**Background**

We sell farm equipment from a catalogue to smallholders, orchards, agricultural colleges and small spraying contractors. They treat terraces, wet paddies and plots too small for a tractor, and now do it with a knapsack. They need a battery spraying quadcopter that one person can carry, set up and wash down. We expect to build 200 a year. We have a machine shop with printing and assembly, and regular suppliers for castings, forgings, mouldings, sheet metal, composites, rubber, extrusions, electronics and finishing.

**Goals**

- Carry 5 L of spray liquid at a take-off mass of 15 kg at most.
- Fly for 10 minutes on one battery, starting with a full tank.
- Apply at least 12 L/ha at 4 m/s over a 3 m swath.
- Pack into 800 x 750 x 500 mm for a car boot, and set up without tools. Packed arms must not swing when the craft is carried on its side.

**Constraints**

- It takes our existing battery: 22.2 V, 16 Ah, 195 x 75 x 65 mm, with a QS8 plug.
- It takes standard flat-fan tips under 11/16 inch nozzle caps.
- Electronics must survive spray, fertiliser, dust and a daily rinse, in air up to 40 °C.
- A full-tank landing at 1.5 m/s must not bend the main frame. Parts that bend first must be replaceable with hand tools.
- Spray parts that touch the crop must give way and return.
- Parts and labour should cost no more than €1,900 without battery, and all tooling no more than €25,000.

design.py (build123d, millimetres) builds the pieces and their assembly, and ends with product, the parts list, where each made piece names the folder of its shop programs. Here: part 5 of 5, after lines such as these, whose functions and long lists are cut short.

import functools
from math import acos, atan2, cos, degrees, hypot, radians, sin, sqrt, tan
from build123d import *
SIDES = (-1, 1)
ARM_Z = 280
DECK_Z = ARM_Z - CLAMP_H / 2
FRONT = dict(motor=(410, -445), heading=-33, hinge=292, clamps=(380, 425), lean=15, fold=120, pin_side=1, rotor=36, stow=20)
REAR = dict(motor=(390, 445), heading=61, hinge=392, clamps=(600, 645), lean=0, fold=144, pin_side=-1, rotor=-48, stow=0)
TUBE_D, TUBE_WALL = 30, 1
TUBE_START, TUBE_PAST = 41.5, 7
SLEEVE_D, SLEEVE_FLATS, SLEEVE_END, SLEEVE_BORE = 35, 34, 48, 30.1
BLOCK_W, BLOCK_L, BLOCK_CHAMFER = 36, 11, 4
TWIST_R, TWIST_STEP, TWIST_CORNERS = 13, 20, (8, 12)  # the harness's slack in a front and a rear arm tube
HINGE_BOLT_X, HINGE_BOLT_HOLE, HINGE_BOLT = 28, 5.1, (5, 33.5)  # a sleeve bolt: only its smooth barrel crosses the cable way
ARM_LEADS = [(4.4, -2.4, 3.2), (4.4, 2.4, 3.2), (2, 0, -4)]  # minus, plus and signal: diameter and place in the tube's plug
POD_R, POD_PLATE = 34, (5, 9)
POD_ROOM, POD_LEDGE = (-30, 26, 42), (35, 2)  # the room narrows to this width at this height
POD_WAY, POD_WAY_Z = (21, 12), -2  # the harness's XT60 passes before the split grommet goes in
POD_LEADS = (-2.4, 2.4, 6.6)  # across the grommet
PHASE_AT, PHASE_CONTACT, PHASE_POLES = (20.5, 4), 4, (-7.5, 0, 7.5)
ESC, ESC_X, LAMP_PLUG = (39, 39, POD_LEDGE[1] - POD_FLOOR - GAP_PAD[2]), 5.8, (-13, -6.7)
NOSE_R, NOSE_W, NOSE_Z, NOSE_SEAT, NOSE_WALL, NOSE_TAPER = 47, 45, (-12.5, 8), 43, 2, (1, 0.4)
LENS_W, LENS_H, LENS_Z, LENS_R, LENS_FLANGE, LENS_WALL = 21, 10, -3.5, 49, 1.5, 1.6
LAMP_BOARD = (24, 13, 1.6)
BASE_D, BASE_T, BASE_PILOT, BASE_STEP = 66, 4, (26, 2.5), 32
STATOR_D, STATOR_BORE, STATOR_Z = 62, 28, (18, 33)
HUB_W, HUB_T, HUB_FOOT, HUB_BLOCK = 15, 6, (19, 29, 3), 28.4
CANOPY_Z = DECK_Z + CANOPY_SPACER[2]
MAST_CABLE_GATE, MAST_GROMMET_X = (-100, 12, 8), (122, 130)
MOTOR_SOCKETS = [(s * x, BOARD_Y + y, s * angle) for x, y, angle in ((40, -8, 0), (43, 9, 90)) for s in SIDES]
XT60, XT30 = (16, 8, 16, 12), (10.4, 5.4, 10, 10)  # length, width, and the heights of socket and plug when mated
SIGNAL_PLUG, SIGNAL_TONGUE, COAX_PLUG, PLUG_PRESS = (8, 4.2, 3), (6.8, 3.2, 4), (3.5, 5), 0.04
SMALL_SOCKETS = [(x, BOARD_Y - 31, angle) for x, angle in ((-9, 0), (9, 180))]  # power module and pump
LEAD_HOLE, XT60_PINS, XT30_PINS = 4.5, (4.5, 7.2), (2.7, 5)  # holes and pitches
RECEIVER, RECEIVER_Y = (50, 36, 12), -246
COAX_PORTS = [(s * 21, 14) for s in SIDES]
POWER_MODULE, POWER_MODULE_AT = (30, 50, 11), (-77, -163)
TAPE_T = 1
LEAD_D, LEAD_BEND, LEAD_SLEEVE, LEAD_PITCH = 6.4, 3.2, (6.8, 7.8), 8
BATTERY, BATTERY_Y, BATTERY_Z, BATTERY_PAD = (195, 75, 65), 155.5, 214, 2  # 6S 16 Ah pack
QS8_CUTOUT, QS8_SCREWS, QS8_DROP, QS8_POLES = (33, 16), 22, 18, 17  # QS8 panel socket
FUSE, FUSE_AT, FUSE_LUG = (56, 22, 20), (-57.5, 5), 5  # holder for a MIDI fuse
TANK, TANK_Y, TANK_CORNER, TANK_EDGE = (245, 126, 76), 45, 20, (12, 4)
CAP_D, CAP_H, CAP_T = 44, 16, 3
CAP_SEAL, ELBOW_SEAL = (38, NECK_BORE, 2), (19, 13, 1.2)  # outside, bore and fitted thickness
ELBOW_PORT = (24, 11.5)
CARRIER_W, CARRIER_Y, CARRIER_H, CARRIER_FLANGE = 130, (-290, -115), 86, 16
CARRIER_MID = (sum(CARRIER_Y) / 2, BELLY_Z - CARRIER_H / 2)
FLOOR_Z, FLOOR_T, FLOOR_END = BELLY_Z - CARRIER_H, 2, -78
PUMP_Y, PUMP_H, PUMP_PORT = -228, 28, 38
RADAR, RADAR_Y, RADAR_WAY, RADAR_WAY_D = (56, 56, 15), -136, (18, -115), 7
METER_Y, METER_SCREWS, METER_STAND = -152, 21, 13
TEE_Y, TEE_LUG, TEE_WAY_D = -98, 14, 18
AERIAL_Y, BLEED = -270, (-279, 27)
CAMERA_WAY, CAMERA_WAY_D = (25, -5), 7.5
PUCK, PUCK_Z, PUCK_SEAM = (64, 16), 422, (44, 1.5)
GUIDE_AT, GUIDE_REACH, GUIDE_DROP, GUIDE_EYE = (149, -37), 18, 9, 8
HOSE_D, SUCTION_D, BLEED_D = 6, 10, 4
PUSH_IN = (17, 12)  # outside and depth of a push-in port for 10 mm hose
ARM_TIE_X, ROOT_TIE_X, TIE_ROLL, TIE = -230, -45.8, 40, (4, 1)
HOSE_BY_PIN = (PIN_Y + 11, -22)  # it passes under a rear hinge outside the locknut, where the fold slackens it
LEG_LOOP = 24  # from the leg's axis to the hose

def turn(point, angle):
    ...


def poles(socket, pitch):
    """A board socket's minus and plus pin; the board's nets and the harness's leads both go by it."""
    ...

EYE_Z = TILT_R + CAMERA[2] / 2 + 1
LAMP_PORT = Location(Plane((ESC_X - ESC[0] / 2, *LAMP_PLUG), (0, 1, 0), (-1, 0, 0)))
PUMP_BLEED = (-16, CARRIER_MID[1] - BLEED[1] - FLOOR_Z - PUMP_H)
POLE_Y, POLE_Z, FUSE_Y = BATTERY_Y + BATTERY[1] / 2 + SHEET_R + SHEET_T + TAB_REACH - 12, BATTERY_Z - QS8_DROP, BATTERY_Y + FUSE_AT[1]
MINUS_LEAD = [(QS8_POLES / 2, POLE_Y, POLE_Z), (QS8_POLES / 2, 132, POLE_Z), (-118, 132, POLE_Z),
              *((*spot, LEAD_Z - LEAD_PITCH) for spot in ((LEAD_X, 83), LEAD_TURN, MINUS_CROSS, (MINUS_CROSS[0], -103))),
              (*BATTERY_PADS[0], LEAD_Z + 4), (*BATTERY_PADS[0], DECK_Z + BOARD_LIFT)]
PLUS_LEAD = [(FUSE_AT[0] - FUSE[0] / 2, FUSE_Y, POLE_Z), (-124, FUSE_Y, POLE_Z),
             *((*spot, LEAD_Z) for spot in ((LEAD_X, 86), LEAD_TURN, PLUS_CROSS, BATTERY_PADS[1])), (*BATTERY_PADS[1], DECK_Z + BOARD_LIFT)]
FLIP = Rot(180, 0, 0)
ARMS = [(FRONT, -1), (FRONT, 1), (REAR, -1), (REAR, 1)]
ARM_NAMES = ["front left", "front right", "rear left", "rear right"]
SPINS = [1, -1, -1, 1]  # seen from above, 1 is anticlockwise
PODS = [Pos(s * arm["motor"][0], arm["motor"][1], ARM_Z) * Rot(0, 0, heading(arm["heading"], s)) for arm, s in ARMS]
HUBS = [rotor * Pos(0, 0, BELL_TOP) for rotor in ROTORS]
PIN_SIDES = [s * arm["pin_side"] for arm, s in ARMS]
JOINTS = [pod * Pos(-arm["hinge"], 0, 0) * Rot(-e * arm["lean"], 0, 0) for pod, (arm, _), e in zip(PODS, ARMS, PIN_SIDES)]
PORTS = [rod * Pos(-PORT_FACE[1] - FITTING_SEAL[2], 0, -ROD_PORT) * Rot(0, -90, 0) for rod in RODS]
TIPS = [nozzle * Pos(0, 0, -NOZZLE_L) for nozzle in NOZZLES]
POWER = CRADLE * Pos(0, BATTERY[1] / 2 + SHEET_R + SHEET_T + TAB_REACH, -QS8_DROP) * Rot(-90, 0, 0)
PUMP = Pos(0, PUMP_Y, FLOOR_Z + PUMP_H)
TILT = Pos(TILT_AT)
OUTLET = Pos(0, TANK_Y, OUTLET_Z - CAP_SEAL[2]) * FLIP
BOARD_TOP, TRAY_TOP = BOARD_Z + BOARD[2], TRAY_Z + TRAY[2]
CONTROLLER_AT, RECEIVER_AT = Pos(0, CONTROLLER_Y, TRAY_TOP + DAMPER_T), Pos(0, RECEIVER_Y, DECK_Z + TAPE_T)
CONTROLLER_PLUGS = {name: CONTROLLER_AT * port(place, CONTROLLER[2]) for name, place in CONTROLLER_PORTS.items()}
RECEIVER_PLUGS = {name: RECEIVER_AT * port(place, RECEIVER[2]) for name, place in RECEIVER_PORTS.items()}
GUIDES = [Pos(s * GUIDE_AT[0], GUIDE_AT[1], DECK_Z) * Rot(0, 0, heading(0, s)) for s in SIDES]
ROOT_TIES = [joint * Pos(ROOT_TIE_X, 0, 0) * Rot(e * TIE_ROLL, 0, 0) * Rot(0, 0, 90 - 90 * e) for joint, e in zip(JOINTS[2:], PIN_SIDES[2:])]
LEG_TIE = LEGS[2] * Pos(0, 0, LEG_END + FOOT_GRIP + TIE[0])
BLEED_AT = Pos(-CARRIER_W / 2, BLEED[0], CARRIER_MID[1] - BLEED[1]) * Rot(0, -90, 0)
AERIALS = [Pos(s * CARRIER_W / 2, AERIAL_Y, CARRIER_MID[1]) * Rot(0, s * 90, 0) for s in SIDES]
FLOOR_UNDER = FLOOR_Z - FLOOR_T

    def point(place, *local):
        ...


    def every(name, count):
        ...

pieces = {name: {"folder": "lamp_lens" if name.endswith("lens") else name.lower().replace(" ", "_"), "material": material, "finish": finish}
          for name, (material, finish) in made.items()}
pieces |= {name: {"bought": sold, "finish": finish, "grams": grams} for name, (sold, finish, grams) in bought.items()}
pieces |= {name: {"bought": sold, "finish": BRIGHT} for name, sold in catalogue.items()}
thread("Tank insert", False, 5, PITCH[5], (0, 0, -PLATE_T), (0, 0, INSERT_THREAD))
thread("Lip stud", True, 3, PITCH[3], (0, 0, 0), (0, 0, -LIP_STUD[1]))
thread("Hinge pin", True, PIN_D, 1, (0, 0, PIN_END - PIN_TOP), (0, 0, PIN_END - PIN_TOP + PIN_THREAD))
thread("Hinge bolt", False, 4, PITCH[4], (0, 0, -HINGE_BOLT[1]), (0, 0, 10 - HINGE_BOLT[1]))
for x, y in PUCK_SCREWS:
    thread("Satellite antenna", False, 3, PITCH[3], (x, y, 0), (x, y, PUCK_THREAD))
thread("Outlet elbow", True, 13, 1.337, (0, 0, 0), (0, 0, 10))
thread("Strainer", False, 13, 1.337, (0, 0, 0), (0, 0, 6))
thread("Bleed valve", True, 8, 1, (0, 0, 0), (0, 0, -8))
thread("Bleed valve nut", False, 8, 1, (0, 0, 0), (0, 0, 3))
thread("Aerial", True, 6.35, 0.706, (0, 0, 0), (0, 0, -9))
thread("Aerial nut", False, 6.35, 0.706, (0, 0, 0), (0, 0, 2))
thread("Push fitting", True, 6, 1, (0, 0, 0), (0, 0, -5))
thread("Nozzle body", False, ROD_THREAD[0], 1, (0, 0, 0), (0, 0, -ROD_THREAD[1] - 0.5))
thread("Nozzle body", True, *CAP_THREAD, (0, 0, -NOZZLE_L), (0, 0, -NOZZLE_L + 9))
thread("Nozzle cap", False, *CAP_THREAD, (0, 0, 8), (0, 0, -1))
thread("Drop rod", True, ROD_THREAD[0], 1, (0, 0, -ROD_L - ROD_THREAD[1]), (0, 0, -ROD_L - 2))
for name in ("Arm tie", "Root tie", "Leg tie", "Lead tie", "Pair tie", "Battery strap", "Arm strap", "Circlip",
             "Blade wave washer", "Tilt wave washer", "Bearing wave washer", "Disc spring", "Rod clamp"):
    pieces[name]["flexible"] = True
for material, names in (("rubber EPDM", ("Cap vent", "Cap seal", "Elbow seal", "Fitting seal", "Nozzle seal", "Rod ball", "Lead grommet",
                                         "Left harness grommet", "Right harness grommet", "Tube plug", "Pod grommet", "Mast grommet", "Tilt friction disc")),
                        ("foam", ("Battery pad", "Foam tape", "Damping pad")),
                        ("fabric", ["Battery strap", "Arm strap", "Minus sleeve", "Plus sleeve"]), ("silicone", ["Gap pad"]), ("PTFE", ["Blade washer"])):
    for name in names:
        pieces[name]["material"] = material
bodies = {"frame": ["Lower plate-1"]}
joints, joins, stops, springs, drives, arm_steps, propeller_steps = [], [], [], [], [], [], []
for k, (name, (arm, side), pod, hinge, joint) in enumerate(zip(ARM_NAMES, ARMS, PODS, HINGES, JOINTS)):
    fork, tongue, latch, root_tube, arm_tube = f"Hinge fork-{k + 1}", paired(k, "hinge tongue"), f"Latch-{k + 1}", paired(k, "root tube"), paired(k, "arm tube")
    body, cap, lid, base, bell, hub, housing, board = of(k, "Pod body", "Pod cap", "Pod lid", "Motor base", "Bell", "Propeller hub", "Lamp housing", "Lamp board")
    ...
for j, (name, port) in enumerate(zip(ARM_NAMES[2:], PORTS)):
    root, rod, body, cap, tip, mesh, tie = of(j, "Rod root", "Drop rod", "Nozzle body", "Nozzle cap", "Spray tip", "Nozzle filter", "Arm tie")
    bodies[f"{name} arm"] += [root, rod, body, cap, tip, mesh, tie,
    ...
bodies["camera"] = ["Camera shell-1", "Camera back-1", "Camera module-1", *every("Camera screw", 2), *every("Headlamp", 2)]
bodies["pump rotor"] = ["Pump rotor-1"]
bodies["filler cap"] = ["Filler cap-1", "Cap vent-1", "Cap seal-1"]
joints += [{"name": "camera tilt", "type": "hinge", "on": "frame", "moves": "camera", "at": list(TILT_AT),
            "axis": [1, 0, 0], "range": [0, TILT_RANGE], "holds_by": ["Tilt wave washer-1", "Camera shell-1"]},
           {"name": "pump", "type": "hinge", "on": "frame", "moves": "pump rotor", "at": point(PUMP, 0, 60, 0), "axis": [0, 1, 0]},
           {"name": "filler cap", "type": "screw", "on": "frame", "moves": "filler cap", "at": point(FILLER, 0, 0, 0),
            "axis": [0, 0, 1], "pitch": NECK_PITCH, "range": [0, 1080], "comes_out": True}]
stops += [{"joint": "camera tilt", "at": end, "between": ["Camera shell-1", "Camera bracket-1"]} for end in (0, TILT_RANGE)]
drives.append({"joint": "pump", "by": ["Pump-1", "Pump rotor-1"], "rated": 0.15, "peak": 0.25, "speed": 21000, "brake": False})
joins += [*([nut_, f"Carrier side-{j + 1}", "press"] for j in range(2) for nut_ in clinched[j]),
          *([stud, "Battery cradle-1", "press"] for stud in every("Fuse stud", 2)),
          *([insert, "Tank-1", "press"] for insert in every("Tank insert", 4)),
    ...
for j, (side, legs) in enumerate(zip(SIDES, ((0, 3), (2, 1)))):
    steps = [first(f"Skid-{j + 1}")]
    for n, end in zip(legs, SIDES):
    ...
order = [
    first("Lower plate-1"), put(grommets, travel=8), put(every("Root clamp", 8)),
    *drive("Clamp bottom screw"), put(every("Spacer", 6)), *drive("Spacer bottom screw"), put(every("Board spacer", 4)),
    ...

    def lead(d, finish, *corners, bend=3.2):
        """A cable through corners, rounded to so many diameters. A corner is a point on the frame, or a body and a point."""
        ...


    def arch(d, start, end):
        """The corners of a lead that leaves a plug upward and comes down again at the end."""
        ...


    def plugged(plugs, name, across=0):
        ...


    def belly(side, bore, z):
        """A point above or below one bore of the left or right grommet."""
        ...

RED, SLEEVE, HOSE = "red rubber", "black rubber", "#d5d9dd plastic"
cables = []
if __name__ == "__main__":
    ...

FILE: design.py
    for k, (name, (arm, s), pod, joint, e) in enumerate(zip(ARM_NAMES, ARMS, PODS, JOINTS, PIN_SIDES)):
        moving, mouth = f"{name} arm", -arm["clamps"][1] - TUBE_PAST

        def down_the_arm(n, offset, phase):
            """Through the tube's plug and past the hinge's barrels on the pin's side, then in a loose twist, which gives the 40 to 50 mm that a fold takes."""
            last, (y, z) = TWIST_CORNERS[k // 2], offset
            turns = [turn((TWIST_R * (0.8 if m in (0, last) else 1), 0), phase + 90 * m) for m in range(last + 1)]
            twist = [point(joint, HINGE_BOLT_X + 22 + TWIST_STEP * m, e * u, v) for m, (u, v) in enumerate(turns)]
            inside = [(x, POD_WAY_Z) for x in (-TUBE_START - 4, POD_ROOM[0], ESC_X - ESC[0] / 2)]
            return [point(pod, mouth + 14, *ARM_LEADS[n][1:]), point(joint, -SLEEVE_END - 12, e * y, z), point(joint, -BLOCK_L - 4, e * y, z),
                    *((moving, corner) for corner in (point(joint, HINGE_BOLT_X + 4, e * y, z), *twist, *(point(pod, x, POD_LEADS[n], high) for x, high in inside)))]

        # In the hinge the two supply leads lie one above the other, so that each bends at 18 mm, four times its diameter.
        landings = [point(pod, mouth - 15, y, z) for _, y, z in ARM_LEADS[:2]]
        cups = [(*pin, BOARD_TOP + sum(XT60[2:])) for pin in poles(MOTOR_SOCKETS[k], XT60_PINS[1])]
        for n, (colour, cup, landing, up) in enumerate(zip((SLEEVE, RED), cups, landings, (e, -e))):
            d = ARM_LEADS[n][0]
            cables.append(lead(d, colour, *arch(d, cup, landing), *down_the_arm(n, (7, 2.3 * up), 24 * up), bend=3))
        d, _, z = ARM_LEADS[2]
        approach = [point(pod, mouth - 21, 0, z)] if arm is FRONT else [(s * 33, -150, ARM_Z + z), (s * 41, -143, ARM_Z + z), point(pod, mouth - 20, 0, z)]
        cables.append(lead(d, SLEEVE, *arch(d, plugged(CONTROLLER_PLUGS, name), approach[0]), *approach[1:], *down_the_arm(2, (5.5, -6.5), -75), bend=3))
        for v in PHASE_POLES:
            cables.append(lead(3, "copper", *((moving, point(pod, PHASE_AT[0], PHASE_AT[1] + v, z)) for z in (POD_PLATE[1] + BASE_T, STATOR_Z[0] - 2.5))))
        loop = [(-24, *LAMP_PLUG), (-24, -10.5, 3.6), (20, -10.5, 3.6), (POD_ROOM[1] + 1, -9.5, 3), (NOSE_SEAT - LENS_FLANGE - LAMP_BOARD[2], 0, LENS_Z)]
        cables.append(lead(1.6, RED, *((moving, corner) for corner in (point(pod * LAMP_PORT, 0, 0, SIGNAL_PLUG[2]), *(point(pod, *corner) for corner in loop)))))
    for s, colour in zip(SIDES, (RED, SLEEVE)):
        plug = point(POWER, s * QS8_POLES / 2, 0, 34)
        cables.append(lead(LEAD_D, colour, (s * 30, BATTERY_Y + BATTERY[1] / 2, BATTERY_Z + 38),
                           (s * 30, plug[1] + 26, BATTERY_Z + 38), (plug[0], plug[1] + 26, plug[2]), plug))
    to_fuse = [(-QS8_POLES / 2, POLE_Y, POLE_Z), (-QS8_POLES / 2, FUSE_Y, POLE_Z), (FUSE_AT[0] + FUSE[0] / 2, FUSE_Y, POLE_Z)]
    cables += [lead(LEAD_D, colour, *run, bend=LEAD_BEND) for colour, run in ((SLEEVE, MINUS_LEAD), (RED, to_fuse), (RED, PLUS_LEAD))]
    motor_top, small_top, module_top = FLOOR_Z + PUMP_H + 23, BOARD_TOP + sum(XT30[2:]), DECK_Z + TAPE_T + POWER_MODULE[2]
    (module_minus, module_plus), (pump_minus, pump_plus) = ([(*pin, small_top) for pin in poles(socket, XT30_PINS[1])] for socket in SMALL_SOCKETS)
    gate_y, gate_z = MAST_CABLE_GATE[0], CANOPY_Z + MAST_CABLE_GATE[2] / 2
    cables += [lead(d, colour, *corners, bend=3) for d, colour, corners in (
        (2.6, RED, [*arch(2.6, pump_plus, belly(1, 1, 241)), (46, -262, 241), (50, -280, 214),
                    (30, -283, 190), (-16, -284, 188), (-20, -282, 238), (-3, -175, 240), (-3, -175, motor_top - 0.2)]),
        (2.6, SLEEVE, [*arch(2.6, pump_minus, belly(1, 4, 247)), (3, -175, 247), (3, -175, motor_top - 0.2)]),
        (2.6, SLEEVE, arch(2.6, module_minus, (-66, -178, module_top))),
        (2.6, RED, arch(3.6, module_plus, (-66, -173, module_top))),
        (2.5, SLEEVE, arch(2.5, (-66, -166, module_top), plugged(CONTROLLER_PLUGS, "supply"))),
        (2.5, RED, [(POWER_MODULE_AT[0] + POWER_MODULE[0] / 2, -183, 272), (-30, -186, 272), (-30, -222, 272),
                    (-30, -222, 288), (*plugged(RECEIVER_PLUGS, "supply")[:2], 288), plugged(RECEIVER_PLUGS, "supply")]),
        (2, SLEEVE, arch(2, plugged(CONTROLLER_PLUGS, "receiver"), plugged(RECEIVER_PLUGS, "controller"))),
        (2, SLEEVE, [*arch(2, plugged(CONTROLLER_PLUGS, "pump"), belly(-1, 4, 250)), (0, -168, 244), (0, -168, motor_top)]),
        (2, SLEEVE, [*arch(2, plugged(CONTROLLER_PLUGS, "meter"), belly(-1, 0, 243)), (-76, -222, 243), (-76, METER_Y, 246), (-76, METER_Y, CARRIER_MID[1] + 16)]),
        *((2, colour, [*arch(2, plug, belly(1, bore, 236)), (34 + 2 * x, -160, 236), *((RADAR_WAY[0] + x, RADAR_WAY[1], z) for z in (226, FLOOR_UNDER))])
          for colour, plug, bore, x in ((SLEEVE, plugged(CONTROLLER_PLUGS, "radar"), 0, 1.2), (RED, plugged(RECEIVER_PLUGS, "radar"), 2, -1.2))),
        (2.6, SLEEVE, [*arch(2.6, plugged(CONTROLLER_PLUGS, "antenna"), (68, -166, 284)), (104, -148, 282), (111, gate_y, gate_z), (148, gate_y, gate_z),
                       (148, -73, 268), (148, -73, 312), (148, -67.5, 335), (148, -67.5, 392), (148, -87, 408), (148, -87, PUCK_Z)]),
        *((2, colour, [*arch(2 + wider, plug, belly(-1, bore, 250 - 4 * wider)), (CAMERA_WAY[0] + x, -262, 246), (CAMERA_WAY[0] + x, -285, 232),
                       *(("camera", point(TILT, CAMERA_WAY[0] + x, CAMERA_WAY[1], z)) for z in (-20, EYE_Z - 2.5))])
          for colour, plug, bore, wider, x in ((RED, plugged(RECEIVER_PLUGS, "camera", -1.1), 2, 0, -2.2), (SLEEVE, plugged(RECEIVER_PLUGS, "camera", 1.1), 3, 0, 0),
                                               (SLEEVE, plugged(RECEIVER_PLUGS, "video"), 5, 1, 2.2))),
        *((1.5, SLEEVE, [*arch(1.5, point(RECEIVER_AT, *socket, RECEIVER[2] + COAX_PLUG[1] / 2), belly(s, bore, 252)), (s * 42, -250, 248),
                         (s * 42, AERIAL_Y, CARRIER_MID[1]), point(aerial, 0, 0, -9)]) for s, aerial, socket, bore in zip(SIDES, AERIALS, COAX_PORTS, (1, 3))),
    )]
    # Hoses: tank, flow meter, pump, a loop tied to the front right leg, tee, nozzles; a thin line from the pump's head to the bleed valve.
    # Each ends in a push-in port. The flow meter governs the pump, whose 5 L/min are its free delivery. The two tips give 0.7 L/min at 1 bar and 1.2 at 3 bar:
    # 16 L/ha at 4 m/s over a swath of 3 m, and a tank lasts 4 to 7 minutes.
    meter_x, port_z, grip = -CARRIER_W / 2 - METER_STAND, FLOOR_Z + PUMP_H, PUSH_IN[1]
    elbow = point(OUTLET * FLIP, 0, grip - ELBOW_PORT[0], -CAP_T - ELBOW_SEAL[2] - ELBOW_PORT[1])
    cables += [
        lead(SUCTION_D, HOSE, elbow, (0, -25, elbow[2]), (meter_x, -62, 125), (meter_x, -84, CARRIER_MID[1]), (meter_x, METER_Y + 30 - grip, CARRIER_MID[1])),
        lead(SUCTION_D, HOSE, (meter_x, METER_Y - 30 + grip, CARRIER_MID[1]), (meter_x, METER_Y - 38, CARRIER_MID[1]),
             (meter_x, PUMP_Y, port_z + 1), (-PUMP_PORT - 4, PUMP_Y, port_z), (grip - PUMP_PORT, PUMP_Y, port_z), bend=3.05),
        lead(SUCTION_D, HOSE, (PUMP_PORT - grip, PUMP_Y, port_z), (75, PUMP_Y, port_z), (75, PUMP_Y + 2, 142), (84, -234, 104),
             (104, -250, 70), *(point(LEG_TIE, x, LEG_LOOP, 0) for x in (-24, 22)), (218, -232, 52), (220, -190, 58),
             (150, -160, 88), (70, TEE_Y, 108), (0, TEE_Y, 108), (0, TEE_Y, FLOOR_Z - 16 + grip)),
        lead(BLEED_D, HOSE, point(PUMP, PUMP_BLEED[0], grip - 16, PUMP_BLEED[1]), (PUMP_BLEED[0], BLEED[0], BLEED_AT.position.Z), point(BLEED_AT, 0, 0, -6)),
    ]
    for s, name, pod, joint, tie, guide, port, e in zip(SIDES, ARM_NAMES[2:], PODS[2:], JOINTS[2:], ROOT_TIES, GUIDES, PORTS, PIN_SIDES[2:]):
        moving, eye, under = f"{name} arm", point(guide, GUIDE_REACH, 0, -GUIDE_DROP), HOSE_D / 2 + 0.6
        sleeve = [point(tie * Rot(0, 0, 90 - 90 * e), x, 0, -SLEEVE_D / 2 - under) for x in (-14, 8)]
        outward = [(s * 100, TEE_Y, FLOOR_Z + 8), (s * 132, -146, 222), (s * 178, -112, 234)] if s > 0 else [(s * 112, TEE_Y, FLOOR_Z + 8), (s * 150, -86, 228)]
        cables.append(lead(HOSE_D, HOSE, (s * (20 - grip), TEE_Y, FLOOR_Z + 8), *outward, (eye[0], eye[1] - 16, eye[2]),
                           (eye[0], eye[1] + 22, eye[2]), *sleeve, point(joint, -10, e * HOSE_BY_PIN[0], HOSE_BY_PIN[1]),
                           (moving, point(joint, 12, e * HOSE_BY_PIN[0], HOSE_BY_PIN[1])),
                           *((moving, point(pod, ARM_TIE_X + x, 0, -TUBE_D / 2 - under)) for x in (-30, 14)),
                           (moving, point(port, 0, 0, 45)), (moving, point(port, 0, 0, 9))))

    spin = {f"{name} rotor": 1440 * way_ for name, way_ in zip(ARM_NAMES, SPINS)}

    product = {
        "name": "Folding quadcopter crop sprayer, 5 L",
        "yearly": 200,
        "pieces": pieces,
        "bodies": bodies,
        "joins": joins,
        "joints": joints,
        "stops": stops,
        "springs": springs,
        "drives": drives,
        "tools": [{"on": "Tank-1", "at": [0, TANK_Y, DECK_Z - 30], "payload_kg": 5}],
        "balances": True,
        "cables": cables,
        "order": order,
        "carries": [{"on": ["Tank-1"], "newtons": 50}],
        "show": [{"move": {**spin, "pump": 1440, "camera tilt": 60}, "seconds": 2.5, "steady": True},
                 {"move": {**{joint: value + spin.get(joint, 0) for pose in [j["after"] for j in joints if "after" in j]
                              for joint, value in pose.items() if "fold" not in joint}, "camera tilt": 0}, "seconds": 1},
                 {"move": {f"{name} fold": FRONT["fold"] for name in ARM_NAMES[:2]}, "seconds": 1.2},
                 {"move": {f"{name} fold": REAR["fold"] for name in ARM_NAMES[2:]}, "seconds": 1.3}],
        "spec": {"grams": 9900, "volts": 22.2, "watts": 1900, "run_hours": 0.17,
                 # The tank is vented and bears only its head of liquid. Each rotor lifts 37 N in hover, at 3,600 rpm and 1.0 N m, and 66 N at 4,900 rpm and 1.8 N m.
                 "loads": [{"in": "Tank-1", "bar": 0.03}, *({"on": hub, "newtons": 66, "way": [0, 0, 1], "at": point(place, 0, 0, HUB_T)}
                         for hub, place in zip(every("Propeller hub", 4)[1::2], HUBS[1::2]))],
                 "flows": [{"of": "water", "bar": 0.03, "in": point(OUTLET, 13, 0, -20), "out": [elbow[0], elbow[1] - 6, elbow[2]], "bore": 6},
                           *({"of": "water", "bar": 3.5, "in": point(port, 0, 0, 8), "out": point(tip, 0, 0, -11), "bore": 1.5} for port, tip in zip(PORTS, TIPS))]},
    }
